Hi, we want a solar robot kit in next year's range for children of eight and up: one box whose parts build seven different robots. Your job is the lead model, a six-legged beetle that walks on a desk or smooth paving. The other six get laid out later from the same parts, so the child has to be able to take this one apart and use the pieces again. The only tool is a small screwdriver, nobody solders, and no joint should need more than about 40 N of push.

It runs on sunlight alone, from a 1.5 V, 0.1 W panel, and in full sun it should cover at least half a metre a minute. Standing up, at any setting, it has to fit a display window 100 mm long, 80 mm wide and 70 mm high, and weigh no more than 55 g. Children will lean on it, so plan for 10 N pressed down on its back. It should last about 100 hours of running. We sell under EN 71, so fingers must stay out of the drive.

We expect 100,000 kits a year. Parts and assembly should come to about 3 dollars a kit, and I'd rather lose a feature than go over. We're a toy maker with our own toolroom, press shop, moulding floor, printing and packing lines. Around us are the usual suppliers: die casters, spring and wire works, screw and pin makers, turned-part shops, platers, circuit board assemblers, and traders in small motors, cells and connectors.

## Design

**What the sun leaves for the legs**

I start with power, because there is so little of it. The panel's 0.1 W at 1.5 V is about 67 mA. A 7 x 14 mm coreless motor takes 60 mA, or 0.09 W, and gives 0.04 mN m at 10,000 rpm. A capacitor with a trigger circuit would let the beetle hop along under cloud, but it adds a board to a 3 dollar kit. I wire the panel straight to the motor and accept that shade stops it.

At the 55 g limit the robot weighs 0.54 N. If a crank of 2.6 mm throw lifts all of it, that takes 0.54 x 2.6 = 1.4 mN m. Friction on a 9.6 mm crank drum adds 0.3 x 0.54 x 4.8 = 0.8. Feet that skid while they sweep 5 mm either side of centre add another 0.3 x 0.54 x 5 = 0.8. That makes 3.0 mN m if all three peak together.

Three spur stages of 8:28 give only 0.04 x 42.9 x 0.9³ = 1.3 mN m. A fourth stage of 8:32 brings the ratio to 171.5 and the torque to 0.04 x 171.5 x 0.9⁴ = 4.5 mN m, which is enough. A worm with one spur stage would save parts, but at roughly 32 % efficiency it leaves 2.2 mN m, too little for that peak. The cranks turn at 10,000 / 171.5 = 58 rpm.

**One motor, six legs, three layers**

Each side needs three moving feet. Three geared cranks a side would mean more shafts through the body, idlers between them and a loss at every mesh. Instead, one output shaft carries an eccentric at each end, half a turn apart. A cross-shaped middle leg rides on each eccentric, and a rocker guides its top. Its two side arms work the front and rear legs through links. One middle foot and the opposite front and rear feet form a tripod, and the two tripods take turns.

The width limit sets how the links stack. Links and legs are 4.5 mm thick with 2 mm between layers. From the socket rims at 14 mm I get the rocker at 16, the legs at 22.5 and the outer links at 29 mm, with pin tips at 34.6 mm. That is 69 mm overall. A fourth layer would add 6.5 mm a side and pass 80 mm, so the front and rear links share one layer.

All axes run across the body. Spur gears therefore suffice, and two shells parted in the middle plane can carry every bearing of the drive in bosses that draw straight from the mould. No separate gearbox frame is needed. The motor lies across the body in a slit cradle of the right shell, and the left shell traps it. The panel is wider than the 27.4 mm body, so it sits in a tray above the back. The tray tilts by hand from 10.5° rear up to 14.5° rear down, and a screw squeezes its tongue between two lugs to hold it.

**Leaning on it**

When 10 N presses on the middle of the back, the single middle foot of a tripod carries about half of that and of the weight, 5.5 N. It acts 9.1 mm outside the shaft's bearing, so a 2 mm shaft sees 5.5 x 9.1 / 0.785 = 64 MPa. ABS would yield at that; steel hardly notices. I have the shaft cold headed from wire with a collar that stops the last gear. Flats ground at its ends face opposite ways, so a child can't set the cranks in step.

The same push drives the gears backwards with 5.5 x 2.6 = 14.3 mN m, or 1.8 N at the last wheel's 8 mm pitch radius. The weakest tooth in that mesh belongs to the 8-tooth pinion, 0.47 mm thick at its undercut root and 1.2 mm high. Loaded at the tip over the last wheel's 2 mm width, it sees 6 x 1.8 x 1.2 / (2 x 0.47²) = 29 MPa. A push near one side of the back puts over 8 N on the middle foot and about 45 MPa on the tooth. If the last wheel were 1.5 mm wide like the others, that would be 45 x 2 / 1.5 = 60 MPa. Acetal takes about 60, and it also runs dry on steel, which the 100 hours ask for. The three compound gears turn on bought 1.5 mm steel pins. Their own pinions are 3.1 mm long, to span the wide wheel and still leave it 0.5 mm from the next pinion.

**Joints for small hands**

Fourteen of the leg joints need a short pin, and screws and nuts there would be slow to build and dear. I mould one pin with a 6 mm collar and a split, barbed shank at each end, and use it for all fourteen. The shank is 4.55 mm in a 4.8 mm socket, and that socket size recurs over the body and legs, with spares for later robots. Each barb closes by 0.2 mm on an arm 1 mm thick and 4.6 mm long, so the strain is about 1.5 x 1 x 0.2 / 4.6² = 1.4 %, a little more because the tip is stiffer, and ABS stands that repeatedly. The barbs have 45° backs, and I expect them to let go at 4 to 10 N.

Most parts that must not turn plug in by square tenons, blades or pegs with small crush ribs. These take up moulding scatter, and I estimate 20 to 35 N to seat them. The split pegs of axle and feelers have no ribs and should need 10 to 20 N.

**Making it**

At 100,000 kits a year nearly everything structural is injection moulded on our own floor in coloured ABS, and the gears in acetal, with no painting. That asks for about 1.1 mm walls, cores in the thick bars and 0.6 to 1° of draft. Running bores keep a short straight land where they are deep. One 12.2 mm link serves as rocker and as front link, four to a kit. Heading suits the shaft because turning it from 3.2 mm bar would cut away about 60 % of the metal. Motor, panel, plug, gear pins and four 2 x 8 mm screws are bought.

The two leads leave a keyed plug under the tray in a loop that allows for the tilt. They run forward over the back and enter the body behind the head. There two jaws squeeze the 1 mm leads to 0.75 mm, so that a tug on them is held there and not at the motor.

Assembly starts in the right shell: gear pins, shaft with its gear, motor, compound gears. The left shell closes over them with three screws, and the gearbox then stays shut. Head, hanger and tray follow, then axle, feelers, eccentrics, rockers, middle legs, side discs, outer legs and links. All of that comes off by hand, except for the one screw at the tray.

**Against the brief**

- Size: met, against 100 x 80 x 70 mm. It is about 88 mm long at the rear foot's furthest reach, 69 mm wide over the pin tips and 61 mm high with the panel fully tilted.
- Mass: met on estimate. I aim at 40 g, but the parts add up to nearer 46 g, against 55 g.
- Power: met on paper, 0.09 W drawn from 0.1 W.
- Half a metre a minute: to be tested. About 11 mm a turn at 58 rpm is 0.64 m a minute. The middle foot sweeps about 10 mm and the front foot only about 3, so some feet always skid. If that costs over a fifth of the speed, the front leg needs a longer toe, and its pivot must rise by as much.
- 10 N on the back: to be tested. Shaft and last gear mesh hold by calculation, for a push near one side of the back too: there the middle foot takes over 8 N, and the pinion's tooth sees about 45 of the 60 MPa that acetal takes. The plugged axle and the pins need trying too. The tray's hinge, which takes any push on the panel, is in doubt: with the rear fully down, 10 N on the tray's rear edge levers over a heel 3.2 mm behind the pivot and pulls at the open clip with 10 x 17.6 / 3.2 = 55 N. Unless the screw's grip is shown to hold that, the heels must reach further out.
- 40 N push, and apart by hand: to be tested, with 35 N as the highest estimate for the joints a child makes. Pinion and last gear are tighter, so our own line presses them on.
- Screwdriver only, no soldering: met. Only the four screws need a tool, and header, leads and plug come fitted.
- 100 hours: to be tested. The gears don't worry me; the motor's brushes do, and so do the eccentrics and leg pins, which run ABS on ABS. If these wear out early, pins and eccentrics must be acetal; the motor's maker has to state its brush life.
- EN 71: to be tested. The gears are screwed shut inside the shells, but the legs move in the open, where fingers reach the links. The gaps that close there must be worked out over a full turn, and widened or guarded where they pinch. A feeler with a 2.2 mm tip could injure the eye of a child who bends over the beetle, so each feeler ends in a dome as wide as its 4.9 mm rod.
- Seven robots: only the beetle is laid out. Sockets and pins are ready for the rest.
- 100,000 a year: moulding and heading suit it, but capacity isn't shown. At 51 mouldings a kit, cavities and machine hours must be worked out for 5.1 million a year.
- 3 dollars: not costed. The direct wiring, the moulded pins, the shared link and the plain bearings serve it. Bought parts, moulding and assembly must be priced before release.

The beetle can't steer. Its body rolls a degree or two at each step, and the front and rear feet lift less than 2 mm, so it belongs on smooth ground.

design.py (build123d, millimetres) builds the pieces and their assembly, and ends with product, the parts list, where each made piece names the folder of its shop programs. Its other words: bodies: what moves as one, the first standing still; joins: how the copies of a body hold; joints: a tree, each at 0 in the pose drawn; holds_by: the pair that keeps a setting, or hand, or load; stops: copies that meet at the end of a range; loops: pins that close a linkage; couples: gears, screws, belts and cables; cables: drawn only; order: each copy with the way it comes from, and how far; show: about six seconds of the product at work; yearly: how many are made in a year; spec: the ratings, loads, sizes and flows of such a product; drives: what moves each axis. Part 1 of 2:

FILE: design.py
"""Solar beetle: the six-legged walker of a 7-in-1 solar robot kit.

x runs to the tail, y across, z up. One motor turns two eccentrics, half a turn apart. Each carries a
cross-shaped middle leg, which a rocker guides, and whose arms swing the front and rear leg through links.
Pieces of the flanks are drawn with X to the tail, Y up and Z outward; their places count from the output shaft.
"""
import functools
import math

from build123d import *


DRAFT, BORE_DRAFT, WALL, LEAD_IN = 1, 0.6, 1.1, 0.3
PRESS, LIGHT_PRESS, PRESS_ON_STEEL, PLAY = 0.09, 0.05, 0.012, 0.25  # interferences and running clearance, on the diameter
RIB_D, RIB_BITE, RIB_LEAD, RIB_L = 0.5, 0.1, 0.5, 2  # crush ribs take up the mouldings' scatter, and a thumb seats them with 20 to 35 N
PILOT_PLAY, SNUG, SNUG_L = 0.04, 0.012, 1.2  # a ribbed peg slides in its hole, but for a short band at its root

# The kit's one socket and its snap pin
SOCKET_D = 4.8
PIN_D = SOCKET_D - PLAY
COLLAR_D, BARB_W, TIP_L, SLOT_W = 6, 2.5, 1.2, 1.3
CATCH, BARB_LAND = 0.2, 0.5  # how far each barb reaches past the bore; its 45 degree back lies in the lead-in, so a pull of 4 to 10 N frees the pin
WINDOW_IN_PIN, WINDOW_IN_PIN_L, SNAP_ARM_W = 2.5, 3, 2.6  # arms 1 thick and 4.6 long; the barbs strain them by 1.7 % at most, short of yield
BARB_ROOM_D = 5.7  # counterbore in which the barbs spring out
PEG_L, PEG_FLATS, PEG_GRIP_D = 4.4, 3.6, SOCKET_D - PILOT_PLAY - PRESS  # split pegs of feelers and axle: on and off with 10 to 20 N
BAR_W, BAR_T, GAP, END_FLOAT = 7.9, 4.5, 2, 0.2  # links and legs, and the room between two layers of them

# Layers, from the middle plane outward
FLANK, RIM_H = 13.7, 0.3
RIM = FLANK + RIM_H  # the mouths of the sockets for snap pins
ROCKER_IN = RIM + GAP
LEG_IN = ROCKER_IN + BAR_T + GAP
LEG_OUT = LEG_IN + BAR_T
LINK_IN = LEG_OUT + GAP

# Linkage: about 11 mm forward for each turn
THROW = 2.6
TOP_ARM, SIDE_ARM, MID_TOE = 16.9, 11.6, 17
SHORT_LINK, LONG_LINK = 12.2, 14.5
FRONT_TOP, FRONT_TOE, FRONT_BOSS_L = 16.8, 9.1, 10
REAR_TOP, REAR_KNEE, REAR_TOE, REAR_BEND = 14.1, 7, 5.3, 16
ROCKER_PIVOT, FRONT_PIVOT, REAR_PIVOT = Vector(13.7, 10.9), Vector(-28.1, -9.4), Vector(29.8, -6.8)

# Middle leg and eccentric
HUB_D, HUB_IN, HUB_OUT, HUB_SEAM = 16.4, 20.4, 25.2, 23
MID_W, SIDE_ARM_W, NECK_W, NECK_L, BEVEL = 8.1, 8.4, 9.4, 10.3, 0.7
NOTCH_W, NOTCH_DEEP, NOTCH_FIRST, NOTCH_PITCH = 1.2, 0.9, 10.2, 2.4
DISC_D, DISC_T, DRUM_D, SCALLOP_R = 14.6, 1.4, 9.6, 5.7
DISC_IN, DRUM_IN = HUB_OUT + END_FLOAT, HUB_IN - END_FLOAT / 2  # the leg runs between the side disc and the eccentric's flange
STEM_D, STEM_IN, THRUST_D, SPIGOT_FLAT, SPIGOT_L = 4.2, 16, 12, 2.2, 3
CROSS_IN = 21.5  # arms and neck stand back from the hub, to pass rocker and feeler with all their play

# Body
BACK, CHIN, BROW_X, BELLY_SLOPE = 19.7, Vector(-30.5, 2.5), -23.3, 30
BODY_CORNERS = [(CHIN.X, CHIN.Y, 0.8), (3, -16.85, 8), (18.6, -9, 9), (20.8, 9.2, 13), (11, BACK, 11), (BROW_X, BACK, 0.6)]  # x, y, radius
TAIL_HALF, CONE_D, CONE_END_D = 6.8, 9.2, 7.9
TAIL_CORNERS = [(9, -9.8, 2), (33.6, -8.8, 2), (28, 0.8, 3), (15.2, 14, 2), (9, 10, 2)]
TAIL_RIB = [(25.4, 2.8), (27.7, 0.1), (28.6, 0.7), (26.2, 3.4)]
SPARE_SOCKETS, FEELER_AT = [Vector(-2.4, 14.1), Vector(14.4, -0.8)], Vector(-14, 11.6)
SOCKET_BOSS_D, TIE_W, RELIEF, LAND = 7.1, 3.4, 0.3, 2.8  # a land is the part of a deep bore that has no draft
SCREWS = [Vector(-19.3, 14.2), Vector(-9.5, -5.6)]
TAIL_SCREW, TAIL_SEAT = Vector(23.2, -3.5), 2.9  # driven from the right
SCREW_D, SCREW_L, SCREW_SEAT, SCREW_BOSS_D, RECESS_D = 2, 8, 12.2, 4.2, 4.6
PILOT_D, PILLAR_FLOOR = 1.5, SCREW_L - SCREW_SEAT + 2
DOWELS, DOWEL_D, DOWEL_L = [Vector(-23.3, 1), Vector(4, -13.4), Vector(22.8, 2.9)], 1.8, 2.4
FRAME_W, GROOVE = 0.6, 0.2
SHIELD = [(-8.4, 13.2), (-4.8, 6.9), (0.2, 6.7), (-0.6, 13.2)]
HATCH = [(-25.7, 9.6), (-28.4, 3.5), (-19.7, -0.6), (-17.2, 5.6)]
HATCH_BARS = [(-22.2, 2.6, 1.6, 0.35), (-27.8, 3.1, 0.6, 0.9)]  # x, y, and the sizes along and across the front face
LOUVRE_AT, LOUVRE_L, LOUVRE_W, LOUVRE_PITCH = Vector(-22.1, 10.4), 3.1, 0.55, 1
ARROW = [(-15.7, 15.3), (-15.5, 14.6), (-12.3, 14.4), (-12.3, 15.1)]
SLASH = [(-15.8, 13.1), (-15.9, 12.3), (-15, 11.3), (-14.7, 11.8)]
LIGHTNING = [(-21.5, 10.3), (-16.7, 8.4), (-16.8, 9.8), (-12.9, 8.2), (-18, 12.6), (-18.2, 11), (-21.5, 12.4)]  # x, and out from the seam
GRILLE_AT, BACK_RIBS_AT, BACK_RIB_L, BACK_RIB_PITCH, BADGE_H = (-9.7, 8.4), (-19.3, 8.7), 5.8, 1.6, 0.7
WELL_X, WELL_L, WELL_HALF, WELL_DEEP = -12.9, 6.6, 3.7, 0.7  # the sunk field in the back
# The leads lie abreast in a channel of the right shell, and two jaws of the left shell squeeze each by a quarter
LEAD_D, CHANNEL_IN, CHANNEL_W, CHANNEL_DEEP, JAW_GAP, JAW_T = 1, 2.3, 2.1, 2, 0.75, 1
# Square sockets across the seam, in the front face and the belly, take the tenons of head and hanger
TENON_L, TENON_RIB_L, PORT_WALL, HEAD_PORT_X, HANGER_PORT_X = 4, 1.5, 1, 7, 7.1
TAB_HEAD, TAB_FIT = 1.2, 0.08  # the mouth's T-shaped tab, which the closed head traps

# Gear train, four stages of 8:28, 8:28, 8:28 and 8:32 = 171.5 to 1
MODULE, PINION_Z, WHEEL_Z, OUTPUT_Z, SHIFT, BACKLASH = 0.5, 8, 28, 32, 0.4, 0.1
# Long wheel teeth and undercut pinions keep the contact ratio over 1 until the centres open by 0.3; the bearings' play is 0.18
WHEEL_TIP, PINION_TIP, TIP_ROOM, UNDERCUT = 0.45, 0.65, 0.1, 4  # over the pitch circle, under each tip, and degrees
WEB_SUNK, WHEEL_RIM, GATE_R = 0.4, 1.4, 3.2  # each wheel's web is sunk inside its rim, and hides the stub of a compound gear's gate
WHEEL_T, PINION_L, STAGE_STEP, THRUST_H, FIRST_WHEEL = 1.5, 2.6, 2.3, 0.3, 5.4
OUTPUT_T = 2  # the last wheel is wider than the others, for a push on the back
WIDER = OUTPUT_T - WHEEL_T
GEAR_PINION_L = PINION_L + WIDER  # on the compound gears
GEAR_PIN_D, GEAR_PIN_L, GEAR_BOSS_D, GEAR_HUB_D, OUTPUT_HUB_D, OUTPUT_SEAT_D, OUTPUT_HUB_HALF = 1.5, 14, 3.4, 2.8, 4, 5.2, 3.8
GEAR_SEAT_D, GEAR_BORE_D, BEARING_D, GEAR_FLOAT = 1.53, 1.65, 2.15, 0.3
SHAFT_D, SHAFT_HALF, SHAFT_COLLAR_D, SHAFT_COLLAR_T, KNURL_L, KEY_DEEP, KEY_L = 2, 23, 3.2, 0.8, 4, 0.4, 5.5
MOTOR_D, MOTOR_L, MOTOR_SHAFT_D, MOTOR_SHAFT_L, MOTOR_FACE, TERMINAL_PITCH = 7, 14, 1, 3.2, 4.5, 2.6
CRADLE_TOP, CRADLE_LAND, CRADLE_SLOT, CRADLE_WAY, KEEPER_W, KEEPER_LIP, MOTOR_FLAT = -2, 2.5, 2.6, 150, 3, 2, 0.15
MESH_ANGLES = (20, 132, 186, 214)  # from the output shaft to each next axis
MOTOR_RPM, MOTOR_TORQUE, MOTOR_STALL, STAGE_YIELD = 10000, 0.00004, 0.000055, 0.9

# Head, eyes, mouth and feelers
HEAD_AT, HEAD_D, HEAD_HALF, HEAD_SHOULDER, HEAD_BLENDS = Vector(-34.6, 14.7), 24.7, 10.4, (1.6, 2.9), (4, 1.8)
HEAD_DOWELS = [(1.5, 10.3), (-10.3, -1.5), (4.6, -9.2)]
EYE_TEETH, EYE_D, EYE_ROOT_D, EYE_FLANGE_D, EYE_FLANGE_T, EYE_T, EYE_BORE, EYE_STUB_L, EYE_TURN = 12, 13.7, 9.6, 14.6, 1, 4.9, 6.3, 2.8, 10
MOUTH_SLOPE, MOUTH_OUT, MOUTH_STEM_W, MOUTH_STEM_L, MOUTH_SEAM = 42, 14.4, 3, 4.6, -3.3
BARREL_D, BARREL_PITCH, BARREL_L, BAND_D, BAND_L, BARREL_STEP = 3, 2.8, 8.3, 3.4, 1.6, 1.1
FEELER_SLOPE, FEELER_OUT, FEELER_RISE, FEELER_HUB_L, FEELER_FLANGE_D, POST_D = 25, 3.1, 6, 6, 6.4, 2.8
FEELER_HUB_D, FEELER_CORE_D, FEELER_FLAT, FEELER_SLOT_W = 5, 2, 1.9, 1.4
FEELER_D, FEELER_NECK_D, FEELER_STEPS = 4.9, 3.4, (-1.8, 6.1, 11.4, 17)

# Front axle: X along the belly and Y square to it, from the front pivot
ARM_IN, ARM_OUT, ARM_L, SLEEVE_STEP = 4.7, 13.9, 7.5, 0.4
BLADE_T, BLADE_W, BLADE_L = 3, 5.7, 3
FLATS_AF = 4
HANGER_FROM, HANGER_TO, HANGER_TOP, HANGER_HALF, SADDLE_FROM, SADDLE_HALF = 3.5, 14, 7.1, 3.3, 9.6, 9
SHOULDER_L, SHOULDER_HALF = 6.6, 3.1

# Tray and panel: X along the tray and Z square to it, from the middle of its top face
TRAY_AT, TRAY_TILT, TRAY_L, TRAY_W, TRAY_T, SEAT_DEEP, SEAT_ROOM = Vector(1.4, 30.2), 7.5, 39.8, 31.8, 2.3, 1.1, 0.2
WINDOW_X, WINDOW_L, WINDOW_W = 4.3, 26, 10
PANEL_L, PANEL_W, BOARD_T, DOME_L, PANEL_EDGE, PANEL_T, DOME_RUN = 37.2, 28.8, 1.1, 36.8, 2.2, 4.4, 3.4
CELL_L, CELL_W, CELL_T, FINGERS, BUS_W = 29.8, 21, 0.3, 14, 1
POD_Y, POD_DROP, POD_D, POD_L, POD_CAP_D, POD_CAP_L, POD_BORE = 8, 3.7, 4.3, 9, 4.7, 1.3, 2.4
# JST ZH connector, 2 poles at 1.5 mm pitch: the header on the panel's back opens to the rear, where the tray overhangs the body
HEADER_X, HEADER_L, HEADER_W, HEADER_H, POLE_PITCH, POLE_D = 5, 5, 6, 3.7, 1.5, 0.5
PLUG_L, PLUG_IN, PLUG_W, PLUG_T, PLUG_GRIP_T, PLUG_KEY = 6.5, 4, 4.5, 2.2, 3.4, (1, 0.4)
TILT_AT, LUG_R, LUG_FOOT, LUG_OUT, TONGUE_T, CLAMP_ROOM = Vector(2.3, 23.8), 2.9, 7.8, 4, 3, 0.3
FORK_CATCH, FORK_SLIT_X, FORK_SLIT_W = 0.15, 2, 1  # the tongue is a fork that clips on its pivot, with 1.5 % strain
TILT_RANGE = (-3, 22)  # front down, rear down


def polar(length, angle):
    return Vector(length * math.cos(math.radians(angle)), length * math.sin(math.radians(angle)))


def heading(a, b):
    return math.degrees(math.atan2(b.Y - a.Y, b.X - a.X))


def meet(a, length_a, b, length_b):
    """The pin that joins a link from a and a link from b, to the left of the way from a to b."""
    span = (b - a).length
    return a + polar(length_a, heading(a, b) + math.degrees(math.acos((length_a**2 + span**2 - length_b**2) / (2 * length_a * span))))


def linkage(crank):
    """The moving pins of one side, with its eccentric pointing at that angle."""
    hub = polar(THROW, crank)
    top = meet(hub, TOP_ARM, ROCKER_PIVOT, SHORT_LINK)
    lean = heading(hub, top) - 90
    front_arm, rear_arm = hub - polar(SIDE_ARM, lean), hub + polar(SIDE_ARM, lean)
    return dict(crank=crank, hub=hub, top=top, lean=lean, front_arm=front_arm, rear_arm=rear_arm,
                front_top=meet(FRONT_PIVOT, FRONT_TOP, front_arm, SHORT_LINK), rear_top=meet(rear_arm, LONG_LINK, REAR_PIVOT, REAR_TOP))


LEFT, RIGHT = linkage(-90), linkage(90)
SHAFT_Z = THROW + MID_TOE * math.cos(math.radians(LEFT["lean"])) + MID_W / 2  # the left middle foot stands on the floor

RATIO = (WHEEL_Z / PINION_Z) ** 3 * OUTPUT_Z / PINION_Z
STAGE_SPAN, OUTPUT_SPAN = MODULE * (PINION_Z + WHEEL_Z) / 2, MODULE * (PINION_Z + OUTPUT_Z) / 2
AXES, GEAR_TURNS = [Vector()], [0]  # output shaft, third, second and first gear, motor
for stage, way in enumerate(MESH_ANGLES):
    AXES.append(AXES[-1] + polar(STAGE_SPAN if stage else OUTPUT_SPAN, way))
    GEAR_TURNS.append(way + 180 - (180 - (way - GEAR_TURNS[-1]) * (WHEEL_Z if stage else OUTPUT_Z)) / PINION_Z)
GEAR_AXES, MOTOR_AT = AXES[1:4], AXES[4]
OUTPUT_WHEEL, *GEAR_LEVELS = [FIRST_WHEEL - STAGE_STEP * k - WIDER * max(k - 1, 0) for k in (3, 2, 1, 0)]  # each wheel's face toward its pinion
GEAR_PIN_ENDS = [level - 6.5 for level in GEAR_LEVELS[:2]] + [GEAR_LEVELS[1] - 6.5]
INSIDE = FLANK - WALL

FACE_SLOPE = heading(CHIN, Vector(BROW_X, BACK))
FACE_PLANE = Location(CHIN, (0, 0, FACE_SLOPE))  # X up the body's front face, Y forward
HEAD_ON_FACE = (FACE_PLANE.inverse() * Location(HEAD_AT)).position
NAPE = HEAD_ON_FACE.Y  # from the head's axis to its flat
PILLAR_ON_FACE = (FACE_PLANE.inverse() * Location(SCREWS[0])).position
AXLE_PLANE = Location(FRONT_PIVOT, (0, 0, -BELLY_SLOPE))
BELLY = (AXLE_PLANE.inverse() * Location(CHIN)).position.Y
PORTS = [FACE_PLANE * Location((HEAD_PORT_X, 0), (0, 0, 180)), AXLE_PLANE * Pos(HANGER_PORT_X, BELLY)]  # Y into the body
TRAY_PLANE = Location(TRAY_AT, (0, 0, TRAY_TILT))
TILT_ON_TRAY = (TRAY_PLANE.inverse() * Location(TILT_AT)).position
LUG_IN, TILT_PILOT_END = TONGUE_T / 2, SCREW_L - LUG_OUT + 0.6
LOW = (Align.CENTER, Align.CENTER, Align.MIN)


def level(z):
    return Plane.XY.offset(z)


def post(at, d, root, tip, draft=BORE_DRAFT):
    """A round boss or core along Z that is d across at its tip and widens to its root."""
    ends = {tip: d / 2, root: d / 2 + abs(root - tip) * math.tan(math.radians(draft))}
    low, high = sorted(ends)
    base = Plane(origin=(*tuple(at)[:2], low))
    return Solid.make_cone(ends[low], ends[high], high - low, base) if draft else Solid.make_cylinder(d / 2, high - low, base)


def bore(at, d, low, high, lead_low=LEAD_IN, lead_high=LEAD_IN):
    """A straight hole along Z with a lead-in at each open end."""
    r = d / 2
    corners = [(0, low), (r + lead_low, low), (r, low + lead_low), (r, high - lead_high), (r + lead_high, high), (0, high)]
    section = Face(Wire.make_polygon([(x, 0, z) for x, z in dict.fromkeys(corners)]))
    return Solid.revolve(section, 360, Axis.Z).moved(Location(tuple(at)[:2]))


def peg(at, d, root, tip):
    """A straight peg along Z with a lead-in at its tip."""
    r, back = d / 2, math.copysign(LEAD_IN, tip - root)
    section = Face(Wire.make_polygon([(0, 0, root), (r, 0, root), (r, 0, tip - back), (r - LEAD_IN, 0, tip), (0, 0, tip)]))
    return Solid.revolve(section, 360, Axis.Z).moved(Location(tuple(at)[:2]))


def rib(at, root, tip, d=RIB_D):
    """A crush rib along Z, pointed at its tip."""
    section = Face(Wire.make_polygon([(0, 0, root), (d / 2, 0, root), (d / 2, 0, tip - math.copysign(RIB_LEAD, tip - root)), (d / 10, 0, tip), (0, 0, tip)]))
    return Solid.revolve(section, 360, Axis.Z).moved(Location(tuple(at)[:2]))


def ribbed_peg(at, hole, root, tip, press):
    """A peg that slides into that hole; only a band and three short ribs at its root are tight."""
    way = math.copysign(1, tip - root)
    rib_tip = root + way * min(RIB_L, 0.6 * abs(tip - root))
    crests = [Vector(at) + polar(hole / 2 + RIB_BITE - RIB_D / 2, angle) for angle in (0, 120, 240)]
    return peg(at, hole - PILOT_PLAY, root, tip).fuse(peg(at, hole + press, root, root + way * SNUG_L), *[rib(crest, root, rib_tip) for crest in crests])


@functools.cache
def split_peg():
    """A friction peg along Z. Its root slides in the socket, whose narrower end springs the two arms shut."""
    spread = PEG_L * math.tan(math.radians(DRAFT))
    with BuildPart() as part:
        add(peg((0, 0), SOCKET_D - PILOT_PLAY, 0, PEG_L))
        with BuildSketch(Plane.XZ) as slit:
            Polygon((-SLOT_W / 2, 0), (SLOT_W / 2, 0), (SLOT_W / 2 + spread, PEG_L), (-SLOT_W / 2 - spread, PEG_L), align=None)
            fillet(slit.vertices().group_by(Axis.Y)[0], 0.5)
        extrude(amount=SOCKET_D, both=True, mode=Mode.SUBTRACT)
        with Locations((0, SOCKET_D / 2, PEG_L - LAND), (0, -SOCKET_D / 2, PEG_L - LAND)):
            Box(SOCKET_D, SOCKET_D - PEG_FLATS, LAND, align=LOW, mode=Mode.SUBTRACT)
    return part.part


@functools.cache
def half_tenon():
    """One side of a square peg that stands along Y on its shoulder, with a window through it and short ribs at its root."""
    width, crest = SOCKET_D - PILOT_PLAY, SOCKET_D / 2 + RIB_BITE - RIB_D / 2
    with BuildPart() as tenon:
        Box(width, width, TENON_L, align=LOW)
        chamfer(tenon.faces().sort_by(Axis.Z)[-1].edges(), LEAD_IN)
        Box(SOCKET_D + SNUG, SOCKET_D + SNUG, SNUG_L, align=LOW)
        for hand in (-1, 1):
            add(rib((hand * crest, 0), 0, TENON_RIB_L))
            add(rib((hand * (width - WALL) / 2, -crest), 0, TENON_RIB_L))
        with Locations((0, 0, TENON_L / 2)):
            Box(width - 2 * WALL, 2 * width, TENON_L - 2 * PORT_WALL, mode=Mode.SUBTRACT)
        split(bisect_by=Plane.XZ)
    return Rot(-90, 0, 0) * tenon.part


def rounded_outline(corners, inset=0):
    """A face through corners (x, y, radius), made smaller all round by inset."""
    with BuildSketch() as outline:
        Polygon(*[corner[:2] for corner in corners], align=None)
        if inset:
            offset(amount=-inset, kind=Kind.INTERSECTION)
        points = [Vector(v) for v in outline.vertices()]
        for x, y, radius in corners:
            point = min(points, key=lambda p: (p - Vector(x, y)).length)
            fillet(outline.vertices().sort_by_distance(point)[0], max(radius - inset, 0.6))
    return outline.sketch


def drafted(corners, height, inset=0):
    """The rounded outline at the seam and at that height, where draft has made it smaller."""
    return [rounded_outline(corners, inset), level(height) * rounded_outline(corners, inset + height * math.tan(math.radians(DRAFT)))]


def gear_outline(teeth):
    """Involute teeth of 20 degrees, the first one on X."""
    pitch, pressure = MODULE * teeth / 2, math.radians(20)
    shift, high, deep, undercut = (SHIFT, PINION_TIP, WHEEL_TIP, UNDERCUT) if teeth == PINION_Z else (-SHIFT, WHEEL_TIP, PINION_TIP, 0)
    base, root, tip = pitch * math.cos(pressure), pitch - deep - TIP_ROOM, pitch + high
    thick = MODULE * (math.pi / 2 + 2 * shift * math.tan(pressure)) - BACKLASH / 2

    def half(r):
        roll = math.acos(min(base / r, 1))
        return math.degrees(thick / (2 * pitch) + math.tan(pressure) - pressure - math.tan(roll) + roll)

    start = base + 0.02
    foot = half(start) - undercut
    radii = [start + (tip - start) * k for k in (0, 0.15, 0.4, 0.7, 1)]
    with BuildSketch() as outline:
        with BuildLine():
            for k in range(teeth):
                mid, step = 360 * k / teeth, 360 / teeth
                for hand in (-1, 1):
                    Spline(*[polar(r, mid + hand * half(r)) for r in radii])
                    Line(polar(root, mid + hand * foot), polar(start, mid + hand * half(start)))
                ThreePointArc(polar(tip, mid - half(tip)), polar(tip, mid), polar(tip, mid + half(tip)))
                ThreePointArc(polar(root, mid + foot), polar(root, mid + step / 2), polar(root, mid + step - foot))
        make_face()
    return outline.sketch


def bar_outline(start, end, width=BAR_W):
    with BuildSketch() as outline:
        SlotCenterPoint((Vector(start) + Vector(end)) / 2, end, width)
    return outline.sketch


@functools.cache
def body_room(inset=WALL):
    """The hollow of one shell, which runs out into the cone of the rear pivot."""
    with BuildPart() as room:
        loft(drafted(BODY_CORNERS, FLANK - inset, inset), ruled=True)
        loft(drafted(TAIL_CORNERS, TAIL_HALF - inset, inset), ruled=True)
        add(post(REAR_PIVOT, BARB_ROOM_D + 2 * (WALL - inset), 0, LEG_IN - GAP - BAR_T + WALL - inset, 2))
    return room.part


def tie(at, way, tip):
    """A web from a boss to the nearest wall, which leaves no slit between them."""
    with BuildPart() as web:
        with BuildSketch(level(INSIDE)):
            with Locations(Location(at, (0, 0, way))):
                Rectangle(6, TIE_W, align=(Align.MIN, Align.CENTER))
        extrude(amount=tip - INSIDE, taper=DRAFT)
    return web.part & body_room(WALL / 2)


def port_walls():
    """A U-shaped rib from the flank to the seam behind each square socket, which makes it as deep as the tenon."""
    with BuildPart() as walls:
        for port in PORTS:
            with BuildSketch():
                with Locations(port):
                    Rectangle(SOCKET_D + 2 * PORT_WALL, TENON_L, align=(Align.CENTER, Align.MIN))
                    Rectangle(SOCKET_D - 0.4, TENON_L - PORT_WALL, align=(Align.CENTER, Align.MIN), mode=Mode.SUBTRACT)
            extrude(amount=INSIDE, taper=-BORE_DRAFT)
    return (walls.part & body_room(WALL / 2)).solids()


def port_notches():
    """One shell's half of each square socket, with its lead-in."""
    with BuildPart() as notches:
        for port in PORTS:
            with BuildSketch(Plane(port * Rot(-90, 0, 0)).offset(LEAD_IN)) as mouth:
                Rectangle(SOCKET_D, SOCKET_D)
            extrude(amount=TENON_L)
            extrude(mouth.sketch, amount=-2 * LEAD_IN, taper=-45)
        split(bisect_by=Plane.XY)
    return notches.part


def channel_outline(x, length, width=CHANNEL_W):
    """A stretch of the leads' channel, which runs down behind the front face; x counts up that face."""
    with BuildSketch() as outline:
        with Locations(FACE_PLANE * Pos(x, -CHANNEL_IN)):
            Rectangle(length, width)
    return outline.sketch


def channel_notch():
    """Where the channel passes the back."""
    return extrude(channel_outline(PILLAR_ON_FACE.X + 4.5, 4.5), amount=CHANNEL_DEEP)


def jaw_rib(reach, tip):
    """A rib across the channel, from the front face toward the screw's pillar."""
    with BuildPart() as web:
        with BuildSketch(level(tip)):
            with Locations(FACE_PLANE * Pos(PILLAR_ON_FACE.X, 0)):
                Rectangle(JAW_T, reach, align=(Align.CENTER, Align.MAX))
        extrude(amount=INSIDE - tip, taper=-BORE_DRAFT)
    return web.part & body_room(WALL / 2)


def lug_outline():
    foot = BACK - TILT_AT.Y - WALL / 2
    with BuildSketch() as outline:
        with Locations(TILT_AT):
            Circle(LUG_R)
            Polygon((-LUG_FOOT / 2, foot), (LUG_FOOT / 2, foot), polar(LUG_R, 12), polar(LUG_R, 168), align=None)
    return outline.sketch


def frame_outline(corners):
    with BuildSketch() as outline:
        Polygon(*corners, align=None)
        with BuildSketch(mode=Mode.SUBTRACT):
            Polygon(*corners, align=None)
            offset(amount=-FRAME_W, kind=Kind.INTERSECTION)
    return outline.sketch


def back_plane():
    """On the back: X to the tail, Y out from the seam, Z down into the wall."""
    return Plane(origin=(0, BACK + BADGE_H - 0.15, 0), x_dir=(1, 0, 0), z_dir=(0, -1, 0))


@functools.cache
def shell():
    """What the two body shells share."""
    cone_end = LEG_IN - GAP
    with BuildPart() as part:
        loft(drafted(BODY_CORNERS, FLANK), ruled=True)
        chamfer(part.faces().sort_by(Axis.Z)[-1].edges(), RELIEF)
        loft(drafted(TAIL_CORNERS, TAIL_HALF), ruled=True)
        with Locations(REAR_PIVOT):
            Cone(CONE_D / 2, CONE_END_D / 2, cone_end, align=LOW)
        with BuildSketch():
            Polygon(*TAIL_RIB, align=None)
        extrude(amount=TAIL_HALF - RELIEF, taper=DRAFT)
        # Lug of the tray's hinge
        extrude(level(LUG_IN) * lug_outline(), amount=LUG_OUT - LUG_IN, taper=DRAFT)
        add(body_room(), mode=Mode.SUBTRACT)
        # Sunk field in the back, over a pad that keeps the gearbox shut
        with BuildSketch():
            with Locations((WELL_X, BACK - WELL_DEEP - 0.9)):
                Rectangle(WELL_L + 1.8, WELL_DEEP + 0.3, align=(Align.CENTER, Align.MIN))
        extrude(amount=INSIDE, taper=-BORE_DRAFT)
        with Locations((WELL_X, BACK, 0)):
            Box(WELL_L, 2 * WELL_DEEP, WELL_HALF, align=LOW, mode=Mode.SUBTRACT)
        # On the flank: the shield's outline, louvres, arrow and slash are sunk, the hatch's frame is raised
        with BuildSketch(level(FLANK)):
            add(frame_outline(SHIELD))
            Polygon(*ARROW, align=None)
            Polygon(*SLASH, align=None)
            with Locations(Location(LOUVRE_AT, (0, 0, FACE_SLOPE))):
                with GridLocations(LOUVRE_PITCH, 0, 4, 1):
                    Rectangle(LOUVRE_W, LOUVRE_L)
        extrude(amount=-GROOVE, mode=Mode.SUBTRACT)
        with BuildSketch(level(FLANK)):
            add(frame_outline(HATCH))
            for x, y, along, across in HATCH_BARS:
                with Locations(Location((x, y), (0, 0, FACE_SLOPE))):
                    Rectangle(along, across)
        extrude(amount=RIM_H)
        # Sockets; those for snap pins have a raised rim, and are as deep as a link is thick
        for at in (*SPARE_SOCKETS, ROCKER_PIVOT):
            add(post(at, SOCKET_BOSS_D - 0.4, FLANK - GROOVE, RIM, 20))
        with BuildSketch(level(RIM)):
            with Locations(SPARE_SOCKETS[0]):
                with PolarLocations(SOCKET_BOSS_D / 2 + 0.2, 2, -84, 14, endpoint=True):
                    Rectangle(1.4, 0.45)
        extrude(amount=-RIM_H - GROOVE)
        for at, way in zip(SPARE_SOCKETS, (90, 0)):
            add(tie(at, way, RIM - BAR_T))
        for at in (*SPARE_SOCKETS, FEELER_AT, ROCKER_PIVOT):
            add(post(at, SOCKET_BOSS_D, INSIDE, RIM - BAR_T, DRAFT) & body_room(WALL / 2))
        for at in (*SPARE_SOCKETS, ROCKER_PIVOT):
            add(bore(at, SOCKET_D, RIM - BAR_T, RIM), mode=Mode.SUBTRACT)
        add(bore(FEELER_AT, SOCKET_D, FLANK - LAND, FLANK, lead_low=0), mode=Mode.SUBTRACT)
        add(post(FEELER_AT, PEG_GRIP_D, RIM - BAR_T, FLANK - LAND, 0), mode=Mode.SUBTRACT)
        add(post(ROCKER_PIVOT, BARB_ROOM_D, 0, RIM - BAR_T), mode=Mode.SUBTRACT)
        add(bore(REAR_PIVOT, SOCKET_D, cone_end - BAR_T, cone_end), mode=Mode.SUBTRACT)
        # Bearing of the output shaft
        add(post((0, 0), BEARING_D + 2 * WALL, INSIDE, OUTPUT_HUB_HALF + GEAR_FLOAT / 2))
        add(post((0, 0), BEARING_D, 0, FLANK - LAND), mode=Mode.SUBTRACT)
        add(bore((0, 0), BEARING_D, FLANK - LAND, FLANK, lead_low=0), mode=Mode.SUBTRACT)
        for at in SCREWS:
            add(post(at, RECESS_D + 1, FLANK - GROOVE, RIM, 10))
        add(port_walls())
        add(port_notches(), mode=Mode.SUBTRACT)
    return part.part


def make_left_shell():
    seat_under = SCREW_SEAT - WALL
    with BuildPart() as part:
        add(shell())
        with BuildSketch(back_plane().offset(BADGE_H - RELIEF)):
            with Locations(BACK_RIBS_AT):
                with GridLocations(BACK_RIB_PITCH, 0, 3, 1):
                    Rectangle(BACK_RIB_PITCH / 2, BACK_RIB_L)
        extrude(amount=RELIEF + 0.4)
        for at in SCREWS:
            add(post(at, RECESS_D + 1.9, INSIDE, seat_under) & body_room(WALL / 2))
            add(post(at, RECESS_D, RIM, SCREW_SEAT), mode=Mode.SUBTRACT)
            add(post(at, SCREW_D + 0.3, SCREW_SEAT, seat_under, 0), mode=Mode.SUBTRACT)
        add(post(TILT_AT, SCREW_D + 0.3, LUG_OUT, LUG_IN, 0), mode=Mode.SUBTRACT)
        # Pillar of the tail's screw
        tail_tip = WALL - TAIL_SEAT + 0.05
        add(post(TAIL_SCREW, SCREW_BOSS_D, TAIL_HALF - WALL, tail_tip))
        add(post(TAIL_SCREW, PILOT_D, tail_tip, TAIL_HALF - WALL), mode=Mode.SUBTRACT)
        add(post(TAIL_SCREW, PILOT_D, tail_tip, tail_tip + LEAD_IN, 45), mode=Mode.SUBTRACT)
        # Jaws that reach into the leads' channel, one under the back and one under a rib
        add(jaw_rib(CHANNEL_IN + CHANNEL_W / 2 - 0.1, 0))
        with BuildSketch():
            add(channel_outline(PILLAR_ON_FACE.X + 4.5, 4.5, CHANNEL_W - 0.2))
            with Locations((BROW_X, BACK - WALL / 2)):
                Rectangle(10, JAW_T, mode=Mode.INTERSECT)
            add(channel_outline(PILLAR_ON_FACE.X, JAW_T, CHANNEL_W - 0.2))
        extrude(amount=JAW_GAP - CHANNEL_DEEP)
        # Seats of the gear pins, each with a whole thrust ring, and hollowed where the next wheel passes
        for k, at in enumerate(GEAR_AXES):
            stop = GEAR_LEVELS[k] + WHEEL_T + THRUST_H + GEAR_FLOAT / 2
            add(post(at, GEAR_BOSS_D, INSIDE, stop))
            if k < 2:
                passing = post(GEAR_AXES[k + 1], MODULE * WHEEL_Z + 2 * WHEEL_TIP + 2 * END_FLOAT, stop, stop + GEAR_LEVELS[k + 1] - GEAR_LEVELS[k])
                add(passing & post(at, 2 * GEAR_BOSS_D, INSIDE, stop), mode=Mode.SUBTRACT)
            add(bore(at, GEAR_SEAT_D, stop, GEAR_PIN_ENDS[k] + GEAR_PIN_L + GEAR_FLOAT, 0.15, 0), mode=Mode.SUBTRACT)
        # Keeper that holds the motor in its cradle and backs its nose against the mesh, and a stop for the pinion
        with BuildSketch(level(INSIDE)):
            with Locations(Location(MOTOR_AT, (0, 0, MESH_ANGLES[3]))):
                with Locations((MOTOR_D / 2 - 0.6, 0)):
                    Rectangle(1.8, KEEPER_W, align=(Align.MIN, Align.CENTER))
        extrude(amount=MOTOR_FACE - KEEPER_LIP - INSIDE, taper=BORE_DRAFT)
        add(post(MOTOR_AT, MOTOR_D + 2 * TAB_FIT, 0, MOTOR_FACE + END_FLOAT, 1), mode=Mode.SUBTRACT)
        add(post(MOTOR_AT, 2, INSIDE, MOTOR_FACE + MOTOR_SHAFT_L + 2 * END_FLOAT))
        for at in DOWELS:
            add(dowel_boss(at, DOWEL_D + 1.3))
            add(peg(at, DOWEL_D - 0.05, 0, -DOWEL_L))
    return part.part


def dowel_boss(at, d):
    """A column from the seam to the flank, for one of the dowels that line the shells up."""
    return post(at, d, INSIDE, 0) & body_room(WALL / 2)


def make_right_shell():
    """Drawn outward along Z like the left one, then mirrored."""
    boss_tip, motor_back = WALL - SCREW_SEAT + 0.05, MOTOR_L - MOTOR_FACE
    with BuildPart() as part:
        add(shell())
        with BuildSketch(back_plane()):
            Polygon(*LIGHTNING, align=None)
            with Locations(GRILLE_AT):
                Rectangle(3.2, 3.8)
        extrude(amount=BADGE_H + 0.4)
        with BuildSketch(back_plane()):
            with Locations(GRILLE_AT):
                with GridLocations(0.9, 0, 3, 1):
                    Rectangle(0.45, 3)
        extrude(amount=BADGE_H - 0.2, mode=Mode.SUBTRACT)
        # Screw pillars, cored from outside
        add(tie(SCREWS[1], -90 - BELLY_SLOPE, 0))
        for at in SCREWS:
            add(post(at, SCREW_BOSS_D, INSIDE, boss_tip, 0.8))
            add(post(at, PILOT_D, boss_tip, PILLAR_FLOOR - WALL), mode=Mode.SUBTRACT)
            add(post(at, PILOT_D, boss_tip, boss_tip + LEAD_IN, 45), mode=Mode.SUBTRACT)
            add(post(at, 2.3, RIM, PILLAR_FLOOR, 1.2), mode=Mode.SUBTRACT)
        # Seat of the tail's screw
        add(post(TAIL_SCREW, RECESS_D + 1.9, TAIL_HALF - WALL, TAIL_SEAT - WALL))
        add(post(TAIL_SCREW, RECESS_D, TAIL_HALF, TAIL_SEAT), mode=Mode.SUBTRACT)
        add(post(TAIL_SCREW, SCREW_D + 0.3, TAIL_SEAT, TAIL_SEAT - WALL, 0), mode=Mode.SUBTRACT)
        # The leads' channel: a notch in the back, and an anvil between front face and pillar
        add(channel_notch(), mode=Mode.SUBTRACT)
        add(jaw_rib(-PILLAR_ON_FACE.Y - SCREW_BOSS_D / 2 + 0.2, CHANNEL_DEEP))
        # Pivot of the tray: it ends short of the other lug, so that its screw squeezes the tongue between the lugs
        pivot_tip = CLAMP_ROOM - LUG_IN
        add(peg(TILT_AT, SCREW_BOSS_D, LUG_IN, pivot_tip))
        add(post(TILT_AT, SCREW_BOSS_D, LUG_OUT, TILT_PILOT_END + WALL, DRAFT))
        add(post(TILT_AT, PILOT_D, pivot_tip, TILT_PILOT_END), mode=Mode.SUBTRACT)
        add(post(TILT_AT, PILOT_D, pivot_tip, pivot_tip + LEAD_IN, 45), mode=Mode.SUBTRACT)
        # Seats of the gear pins
        for at, wheel, pin_end in zip(GEAR_AXES, GEAR_LEVELS, GEAR_PIN_ENDS):
            stop = GEAR_PINION_L - wheel + GEAR_FLOAT / 2
            add(post(at, GEAR_BOSS_D, INSIDE, stop))
            add(post(at, GEAR_SEAT_D, stop, -pin_end), mode=Mode.SUBTRACT)
            add(post(at, GEAR_SEAT_D, stop, stop + LEAD_IN, 45), mode=Mode.SUBTRACT)
        # Motor cradle: a slit tube with a shoulder and three ribs that centre the can; the leads come in by the slit
        add(post(MOTOR_AT, MOTOR_D + 2 * WALL + 0.1, INSIDE, -CRADLE_TOP, DRAFT))
        add(post(MOTOR_AT, MOTOR_D + 0.1, -CRADLE_TOP, motor_back - CRADLE_LAND, 1.5), mode=Mode.SUBTRACT)
        add(bore(MOTOR_AT, MOTOR_D - LIGHT_PRESS, motor_back - CRADLE_LAND, motor_back, 0.07, 0), mode=Mode.SUBTRACT)
        add(post(MOTOR_AT, MOTOR_D - 1.5, motor_back, INSIDE, 1.5), mode=Mode.SUBTRACT)
        for way in (60, 180, 300):
            add(rib(MOTOR_AT + polar(MOTOR_D / 2 - RIB_BITE + RIB_D, CRADLE_WAY + way), motor_back, -CRADLE_TOP, 2 * RIB_D))
        with BuildSketch(level(-CRADLE_TOP)):
            with Locations(Location(MOTOR_AT, (0, 0, CRADLE_WAY))):
                Rectangle(MOTOR_D / 2 + 1.6, CRADLE_SLOT + 0.2, align=(Align.MIN, Align.CENTER))
        extrude(amount=INSIDE + CRADLE_TOP, taper=DRAFT, mode=Mode.SUBTRACT)
        for at in DOWELS:
            add(dowel_boss(at, DOWEL_D + 1.9))
            add(post(at, DOWEL_D, 0, 2 * DOWEL_L), mode=Mode.SUBTRACT)
        mirror(about=Plane.XY, mode=Mode.REPLACE)
    return part.part


def head_form(inset=0):
    """Half of the drum, less inset all round. X points into the body's front face."""
    radius, half = HEAD_D / 2 - inset, HEAD_HALF - inset
    with BuildPart() as form:
        with BuildSketch(Plane.XZ) as section:
            waist = half - HEAD_SHOULDER[1] + inset / 2
            corners = [(radius - waist * math.tan(math.radians(DRAFT)), waist), (radius - HEAD_SHOULDER[0] + inset / 2, half)]
            Polygon((0, 0), (radius, 0), *corners, (0, half), align=None)
            for corner, blend in zip(corners, HEAD_BLENDS):
                fillet(section.vertices().sort_by_distance(corner)[0], blend - inset)
        revolve(axis=Axis.Z)
        split(bisect_by=Plane(origin=(NAPE - inset, 0, 0), z_dir=(-1, 0, -math.tan(math.radians(DRAFT)))))
    return form.part


HEAD_TURN = FACE_SLOPE - 90  # the head's X points square into the body's front face
MOUTH_PLANE = Location((0, 0), (0, 0, -90 - MOUTH_SLOPE - HEAD_TURN))  # in the head: X out to the mouth, Y back along its barrels


def mouth_notch():
    with BuildPart() as notch:
        with Locations(MOUTH_PLANE * Pos(HEAD_D / 2 - WALL / 2, -MOUTH_SEAM - MOUTH_STEM_L / 2)):
            Box(WALL + 2, MOUTH_STEM_L + 2 * TAB_FIT, MOUTH_STEM_W / 2 + TAB_FIT, align=LOW)
    return notch.part


@functools.cache
def head_half():
    with BuildPart() as part:
        add(head_form())
        add(ribbed_peg((0, 0), EYE_BORE, HEAD_HALF, HEAD_HALF + EYE_STUB_L, PRESS))
        seat = Location((NAPE, HEAD_PORT_X - HEAD_ON_FACE.X), (0, 0, -90))
        add(seat * half_tenon())
        with Locations(seat):
            Box(SOCKET_D + WALL, WALL / 2, SOCKET_D / 2 + WALL / 2, align=(Align.CENTER, Align.MAX, Align.MIN))
        add(head_form(WALL), mode=Mode.SUBTRACT)
        add(post((0, 0), EYE_BORE - 2 * WALL, HEAD_HALF - WALL, HEAD_HALF + EYE_STUB_L - WALL), mode=Mode.SUBTRACT)
        add(mouth_notch(), mode=Mode.SUBTRACT)
        for at in HEAD_DOWELS:
            add(post(at, DOWEL_D + 1.8, HEAD_HALF - WALL / 2, 0) & head_form(WALL / 2))
    return part.part


def make_left_head():
    with BuildPart() as part:
        add(head_half())
        for at in HEAD_DOWELS:
            add(ribbed_peg(at, DOWEL_D, 0, -DOWEL_L, LIGHT_PRESS))
    return part.part


def make_right_head():
    with BuildPart() as part:
        add(head_half())
        for at in HEAD_DOWELS:
            add(bore(at, DOWEL_D, 0, 2 * DOWEL_L, 0.2, 0), mode=Mode.SUBTRACT)
        mirror(about=Plane.XY, mode=Mode.REPLACE)
    return part.part


def make_eye():
    root, tip, step = EYE_ROOT_D / 2, EYE_D / 2, 360 / EYE_TEETH
    with BuildPart() as part:
        Cylinder(EYE_FLANGE_D / 2, EYE_FLANGE_T, align=LOW)
        with BuildSketch(level(EYE_FLANGE_T)):
            with BuildLine():
                for k in range(EYE_TEETH):
                    mid = k * step
                    for hand in (-1, 1):
                        ThreePointArc(polar(root, mid + hand * 10), polar((root + tip) / 2, mid + hand * 7.7), polar(tip, mid + hand * 2.2))
                    Line(polar(tip, mid - 2.2), polar(tip, mid + 2.2))
                    ThreePointArc(polar(root, mid + 10), polar(root - 0.2, mid + step / 2), polar(root, mid + step - 10))
            make_face()
        extrude(amount=EYE_T - EYE_FLANGE_T, taper=BORE_DRAFT)
        add(bore((0, 0), EYE_BORE, 0, EYE_T, lead_high=0), mode=Mode.SUBTRACT)
    return part.part


def make_mouth():
    """Four barrels along Z, side by side along X, the inner two set back; a T-shaped tab along Y goes into the head."""
    inside = MOUTH_OUT - math.sqrt((HEAD_D / 2 - WALL) ** 2 - MOUTH_SEAM**2) + 2 * TAB_FIT
    with BuildPart() as part:
        for k in (-1.5, -0.5, 0.5, 1.5):
            at, rear = (k * BARREL_PITCH, 0), MOUTH_SEAM - BAND_L - BARREL_STEP * (abs(k) < 1)
            add(post(at, BARREL_D, MOUTH_SEAM, rear + BARREL_L))
            add(post(at, BAND_D, MOUTH_SEAM, rear, 0))
            with BuildSketch(level(MOUTH_SEAM)):
                with Locations(at):
                    Rectangle(1, BAND_D / 2 + 0.1, align=(Align.CENTER, Align.MAX))
            extrude(amount=rear + BARREL_L - 1.5 - MOUTH_SEAM, taper=BORE_DRAFT)
        with BuildSketch(level(MOUTH_SEAM)):
            Rectangle(MOUTH_STEM_W, inside + 0.5, align=(Align.CENTER, Align.MIN))
            with Locations((0, inside)):
                Rectangle(MOUTH_STEM_W + 2 * TAB_HEAD, WALL, align=(Align.CENTER, Align.MIN))
        extrude(amount=MOUTH_STEM_L, taper=BORE_DRAFT)
    return part.part


@functools.cache
def make_left_feeler():
    """The peg's axis is Z, from the flank; the rod points along -X and ends in a dome of its own width, for the sake of eyes."""
    rear, waist, neck, tip = FEELER_STEPS
    r = FEELER_D / 2
    brow = tip - r
    corners = [(-tip, 0), (-rear, 0), (-rear, r - RELIEF), (-rear - RELIEF, r), (-waist, r), (-waist, FEELER_NECK_D / 2), (-neck, FEELER_NECK_D / 2), (-neck, r), (-brow, r)]
    with BuildPart() as part:
        with BuildSketch(level(FEELER_OUT)):
            with BuildLine():
                Polyline(*[(x, FEELER_RISE + y) for x, y in corners])
                TangentArc((-brow, FEELER_RISE + r), (-tip, FEELER_RISE), tangent=(-1, 0))
            make_face()
        revolve(axis=Axis((0, FEELER_RISE, FEELER_OUT), (1, 0, 0)))
        with BuildSketch(Plane.XZ):
            with Locations((0, FEELER_OUT)):
                Circle(POST_D / 2)
        extrude(amount=-FEELER_RISE)
        add(post((0, 0), FEELER_HUB_D, 0, FEELER_HUB_L))
        with BuildSketch():
            Circle(FEELER_FLANGE_D / 2)
            with Locations((0, FEELER_FLAT)):
                Rectangle(FEELER_FLANGE_D, 2, align=(Align.CENTER, Align.MIN), mode=Mode.SUBTRACT)
        extrude(amount=WALL)
        add(Rot(180, 0, 0) * split_peg())
        add(post((0, 0), FEELER_CORE_D, -PEG_L, FEELER_HUB_L - WALL), mode=Mode.SUBTRACT)
        with BuildSketch(level(FEELER_OUT - r)):
            with Locations((-rear - WALL, FEELER_RISE)):
                Rectangle(tip - rear - 4 * WALL, FEELER_SLOT_W, align=(Align.MAX, Align.CENTER))
        extrude(amount=r + 0.5, taper=DRAFT, mode=Mode.SUBTRACT)
    return part.part


def make_right_feeler():
    with BuildPart() as part:
        add(make_left_feeler())
        mirror(about=Plane.YZ, mode=Mode.REPLACE)
    return part.part


def link(length):
    """Along X from the first eye; Z = 0 is the inner face, from which it is cored."""
    with BuildPart() as part:
        extrude(bar_outline((0, 0), (length, 0)), amount=BAR_T, taper=DRAFT)
        fillet(part.faces().sort_by(Axis.Z)[-1].edges(), RELIEF)
        with BuildSketch():
            with Locations((length / 2, 0)):
                RectangleRounded(length - SOCKET_D - 2 * WALL, BAR_W - 2 * WALL, 0.6)
        extrude(amount=BAR_T - WALL, taper=DRAFT, mode=Mode.SUBTRACT)
        for x in (0, length):
            add(bore((x, 0), SOCKET_D, 0, BAR_T), mode=Mode.SUBTRACT)
    return part.part


def make_short_link():
    return link(SHORT_LINK)


def make_long_link():
    return link(LONG_LINK)


def make_front_leg():
    """Along X from the pivot to the top pin; a channel that opens outward."""
    top, boss_in = (FRONT_TOP, 0), BAR_T - FRONT_BOSS_L
    with BuildPart() as part:
        extrude(bar_outline((-FRONT_TOE, 0), top), amount=BAR_T, taper=DRAFT)
        fillet(part.faces().sort_by(Axis.Z)[-1].edges(), RELIEF)
        with BuildSketch(level(BAR_T)):
            add(bar_outline((-FRONT_TOE, 0), top, BAR_W - 2 * WALL))
            with Locations((0, 0), top):
                Circle(SOCKET_D / 2 + 1.1, mode=Mode.SUBTRACT)
        extrude(amount=WALL - BAR_T, taper=DRAFT, mode=Mode.SUBTRACT)
        with Locations((*top, boss_in)):
            Cone(BAR_W / 2 - 0.06, BAR_W / 2, -boss_in, align=LOW)
        add(post(top, BARB_ROOM_D - 0.1, boss_in, 0), mode=Mode.SUBTRACT)
        for at in ((0, 0), top):
            add(bore(at, SOCKET_D, 0, BAR_T), mode=Mode.SUBTRACT)
    return part.part


REAR_KNEE_AT = Vector(-REAR_KNEE, 0)
REAR_TOE_AT = REAR_KNEE_AT + polar(REAR_TOE, 180 - REAR_BEND)


@functools.cache
def make_left_rear_leg():
    """Along X from the pivot to the top pin, bent at the spare hole."""
    top = Vector(REAR_TOP, 0)
    with BuildPart() as part:
        for end, bevel in ((top, BEVEL), (REAR_TOE_AT, RELIEF)):
            with BuildPart() as limb:
                extrude(bar_outline(REAR_KNEE_AT, end), amount=BAR_T, taper=DRAFT)
                chamfer(limb.faces().sort_by(Axis.Z)[-1].edges(), bevel)
        with BuildSketch():
            with Locations(top / 2):
                RectangleRounded(REAR_TOP - SOCKET_D - 2 * WALL, BAR_W - 2 * WALL, 0.6)
            with Locations(REAR_TOE_AT):
                Circle(BAR_W / 2 - WALL - 0.15)
            with Locations(REAR_KNEE_AT):
                Circle(SOCKET_D / 2 + WALL, mode=Mode.SUBTRACT)
        extrude(amount=BAR_T - WALL, taper=DRAFT, mode=Mode.SUBTRACT)
        for at in ((0, 0), REAR_KNEE_AT, top):
            add(bore(at, SOCKET_D, 0, BAR_T), mode=Mode.SUBTRACT)
    return part.part


def make_right_rear_leg():
    with BuildPart() as part:
        add(make_left_rear_leg())
        mirror(about=Plane.XZ, mode=Mode.REPLACE)
    return part.part

def make_middle_leg():
    """About the hub, top arm along Y; Z counts from the robot's middle plane."""
    arms, top, toe = [(-SIDE_ARM, 0), (SIDE_ARM, 0)], (0, TOP_ARM), (0, -MID_TOE)
    with BuildPart() as part:
        with BuildSketch(level(HUB_SEAM)) as cross:
            Circle(HUB_D / 2)
            add(bar_outline(*arms, SIDE_ARM_W))
            Polygon((-NECK_W / 2, 0), (NECK_W / 2, 0), (NECK_W / 2, NECK_L - 1.9), (MID_W / 2 - 0.3, NECK_L), (0.3 - MID_W / 2, NECK_L), (-NECK_W / 2, NECK_L - 1.9), align=None)
        extrude(amount=HUB_OUT - HUB_SEAM, taper=DRAFT)
        extrude(cross.sketch, amount=CROSS_IN - HUB_SEAM, taper=DRAFT)
        add(post((0, 0), HUB_D - 0.2, HUB_SEAM, HUB_IN, DRAFT))
        # Foot and top arm, with bevelled outer edges
        for end, inner, outer in ((toe, HUB_IN, HUB_OUT), (top, LEG_IN, LEG_OUT)):
            with BuildPart() as limb:
                outline = level(HUB_SEAM) * bar_outline((0, 0), end, MID_W)
                extrude(outline, amount=outer - HUB_SEAM, taper=DRAFT)
                chamfer(limb.faces().sort_by(Axis.Z)[-1].edges(), BEVEL)
                extrude(outline, amount=inner - HUB_SEAM, taper=DRAFT)
        # Room for the side disc
        add(post((0, 0), 2 * NECK_L - 1.2, LEG_OUT, HUB_OUT, 35), mode=Mode.SUBTRACT)
        for at in arms:
            add(post(at, BAR_W - 0.6, HUB_OUT, LEG_OUT))
            add(post(at, BARB_ROOM_D, CROSS_IN, LEG_IN), mode=Mode.SUBTRACT)
        for at in (*arms, top):
            add(bore(at, SOCKET_D, LEG_IN, LEG_OUT), mode=Mode.SUBTRACT)
        add(post((0, 0), DRUM_D + PLAY, HUB_IN, HUB_OUT), mode=Mode.SUBTRACT)
        add(post((0, 0), DRUM_D + PLAY, HUB_IN, HUB_IN + LEAD_IN + 0.05, 45), mode=Mode.SUBTRACT)
        # Notches in both edges of the foot
        for z, draft_from in ((HUB_IN, HUB_SEAM), (HUB_OUT, HUB_SEAM)):
            with BuildSketch(level(draft_from)):
                with Locations((0, -NOTCH_FIRST - NOTCH_PITCH)):
                    with GridLocations(MID_W, NOTCH_PITCH, 2, 3):
                        Rectangle(2 * NOTCH_DEEP, NOTCH_W)
            extrude(amount=z - draft_from, taper=-DRAFT, mode=Mode.SUBTRACT)
        # Hub, foot and top arm are cored from the inner face
        with BuildSketch(level(HUB_IN)):
            add(bar_outline((0, -NOTCH_FIRST), toe, MID_W - 2 * NOTCH_DEEP - 2 * WALL))
        extrude(amount=HUB_OUT - HUB_IN - WALL, taper=DRAFT, mode=Mode.SUBTRACT)
        with BuildSketch(Plane.XZ):
            with Locations(((HUB_D + DRUM_D + PLAY) / 4, HUB_IN)):
                Trapezoid(1.3, HUB_OUT - HUB_IN - 1.4, 90 - DRAFT, align=(Align.CENTER, Align.MIN))
        revolve(axis=Axis.Z, mode=Mode.SUBTRACT)
        with BuildSketch(level(LEG_IN)):
            with Locations((0, (NECK_L + TOP_ARM - SOCKET_D / 2 - 0.8) / 2)):
                RectangleRounded(MID_W - 2.4 * WALL, 2.6, 0.6)
        extrude(amount=BAR_T - 1.6, taper=DRAFT, mode=Mode.SUBTRACT)
    return part.part


def spigot_outline(play=0):
    """The D-shaped pocket of the eccentric's drum, which keys the side disc."""
    with BuildSketch() as outline:
        with Locations((THROW, 0)):
            Circle(DRUM_D / 2 - WALL - play / 2)
        with Locations((SPIGOT_FLAT + play / 2, 0)):
            Rectangle(DRUM_D, DRUM_D, align=(Align.MAX, Align.CENTER), mode=Mode.SUBTRACT)
        fillet(outline.vertices(), 0.6)
    return outline.sketch


def make_eccentric():
    """About the output shaft, the drum's centre on X; Z counts from the robot's middle plane."""
    centre, seat_r = (THROW, 0), (SHAFT_D + PILOT_PLAY) / 2
    flat, key_from = seat_r - KEY_DEEP, SHAFT_HALF - KEY_L + 1
    with BuildPart() as part:
        add(post(centre, DRUM_D, DRUM_IN, DISC_IN))
        chamfer(part.faces().sort_by(Axis.Z)[-1].edges(), LEAD_IN)
        add(post(centre, THRUST_D, DRUM_IN, DRUM_IN - WALL, DRAFT))
        add(post((0, 0), STEM_D, DRUM_IN - WALL, STEM_IN))
        # Pocket for the side disc, and a hollow under the disc's hole
        pocket = level(DISC_IN - SPIGOT_L) * spigot_outline()
        extrude(pocket, amount=SPIGOT_L, mode=Mode.SUBTRACT)
        extrude(pocket, amount=DRUM_IN - DISC_IN + SPIGOT_L, taper=DRAFT, mode=Mode.SUBTRACT)
        extrude(level(DISC_IN - LEAD_IN) * spigot_outline(), amount=LEAD_IN, taper=-30, mode=Mode.SUBTRACT)
        add(post((0, 0), SHAFT_D, DISC_IN, SHAFT_HALF + WALL), mode=Mode.SUBTRACT)
        # Socket: its ramped key takes the shaft's flat one way only, two ribs press the flat onto the key, and its floor is the stop
        add(bore((0, 0), 2 * seat_r, STEM_IN, SHAFT_HALF - SNUG_L, lead_high=0), mode=Mode.SUBTRACT)
        add(post((0, 0), SHAFT_D - SNUG, SHAFT_HALF - SNUG_L, SHAFT_HALF, 0), mode=Mode.SUBTRACT)
        with BuildSketch(Plane.XZ):
            Polygon((flat, SHAFT_HALF), (flat, key_from + 2 * KEY_DEEP), (seat_r + 0.05, key_from), (seat_r + 0.05, SHAFT_HALF), align=None)
        extrude(amount=seat_r, both=True)
        for way in (130, 230):
            add(rib(polar(SHAFT_D / 2 - RIB_BITE + RIB_D / 2, way), SHAFT_HALF, SHAFT_HALF - RIB_L - LEAD_IN))
    return part.part


def make_side_disc():
    """Caps the eccentric and keeps the leg on it; drawn in the eccentric's place."""
    centre, face = Vector(THROW, 0), DISC_IN + DISC_T
    crest = RIB_BITE - RIB_D / 2
    with BuildPart() as part:
        add(peg(centre, DISC_D, DISC_IN, face))
        for hand in (-1, 1):
            scallop = centre + polar(DRUM_D / 2 + 0.3 + SCALLOP_R, 90 * hand - 5)
            add(post(scallop, 2 * SCALLOP_R, face, DISC_IN, 5), mode=Mode.SUBTRACT)
        add(post((0, 0), SHAFT_D, face, DISC_IN), mode=Mode.SUBTRACT)
        # Hollow spigot with three ribs
        extrude(level(DISC_IN) * spigot_outline(PILOT_PLAY), amount=-SPIGOT_L)
        chamfer(part.faces().sort_by(Axis.Z)[0].edges(), LEAD_IN)
        extrude(level(DISC_IN) * spigot_outline(-PRESS), amount=LEAD_IN - SNUG_L)
        extrude(level(DISC_IN) * spigot_outline(2 * PORT_WALL), amount=-SPIGOT_L, mode=Mode.SUBTRACT)
        for at in (Vector(SPIGOT_FLAT - crest, 0), *[centre + polar(DRUM_D / 2 - WALL + crest, way) for way in (-55, 55)]):
            add(rib(at, DISC_IN, DISC_IN - RIB_L))
    return part.part


def snap_end(collar):
    """A split shank with two barbs, along Z from the collar's face at that height."""
    crest, tip, r = collar + BAR_T - LEAD_IN + END_FLOAT + CATCH, collar + BAR_T + TIP_L, SOCKET_D / 2
    foot = PIN_D / 2 - CATCH - 0.05
    with BuildPart() as end:
        # Each barb has the bore's curve, set out by the catch, so that all of it passes the bore at once
        with BuildSketch(Plane.XZ):
            with Locations((CATCH, 0)):
                Polygon((0, crest - r + foot), (foot, crest - r + foot), (r, crest), (r, crest + BARB_LAND), (foot, tip), (0, tip), align=None)
        revolve(axis=Axis((CATCH, 0, 0), (0, 0, 1)))
        Box(SOCKET_D, BARB_W, tip, align=(Align.MIN, Align.CENTER, Align.MIN), mode=Mode.INTERSECT)
        mirror(about=Plane.YZ)
        add(post((0, 0), PIN_D, collar, tip, 0))
        with BuildSketch(Plane.XZ) as slot:
            with Locations((0, collar - 0.05)):
                RectangleRounded(WINDOW_IN_PIN, WINDOW_IN_PIN_L, 0.5, align=(Align.CENTER, Align.MIN))
            with Locations((0, tip)):
                Rectangle(SLOT_W, 2 * BAR_T)
        for hand in (-1, 1):
            extrude(slot.sketch, amount=hand * PIN_D / 2, taper=-BORE_DRAFT, mode=Mode.SUBTRACT)
        # Beside the window the arms' feather edges are cut away
        with Locations((0, PIN_D / 2, collar), (0, -PIN_D / 2, collar)):
            Box(PIN_D, PIN_D - SNAP_ARM_W, WINDOW_IN_PIN_L - 0.1, align=LOW, mode=Mode.SUBTRACT)
    return end.part


def make_snap_pin():
    collar = (GAP - END_FLOAT) / 2
    with BuildPart() as part:
        Cylinder(COLLAR_D / 2, 2 * collar)
        add(snap_end(collar))
        mirror(about=Plane.XY)
    return part.part


def flatted_collar(length):
    """The long collar of the axle's pins, with a flat for the fingers on each side."""
    with BuildPart() as collar:
        Cylinder(COLLAR_D / 2, length)
        with BuildSketch(Plane.YZ):
            with Locations(*[Rot(0, 0, turn) * Pos(0, (COLLAR_D + FLATS_AF) / 4) for turn in (90, -90)]):
                Trapezoid(length - 1.6, (COLLAR_D - FLATS_AF) / 2, 60, rotation=180)
        extrude(amount=COLLAR_D / 2, both=True, mode=Mode.SUBTRACT)
    return collar.part


AXLE_COLLAR = LEG_IN - ARM_OUT - END_FLOAT / 2


def make_axle_pin():
    with BuildPart() as part:
        add(Pos(0, 0, AXLE_COLLAR / 2) * split_peg())
        mirror(about=Plane.XY, mode=Mode.REPLACE)
        add(flatted_collar(AXLE_COLLAR))
        add(snap_end(AXLE_COLLAR / 2))
    return part.part


def make_axle_bar():
    with BuildPart() as part:
        add(Pos(0, 0, ARM_IN) * split_peg())
        mirror(about=Plane.XY)
        add(flatted_collar(2 * ARM_IN))
    return part.part
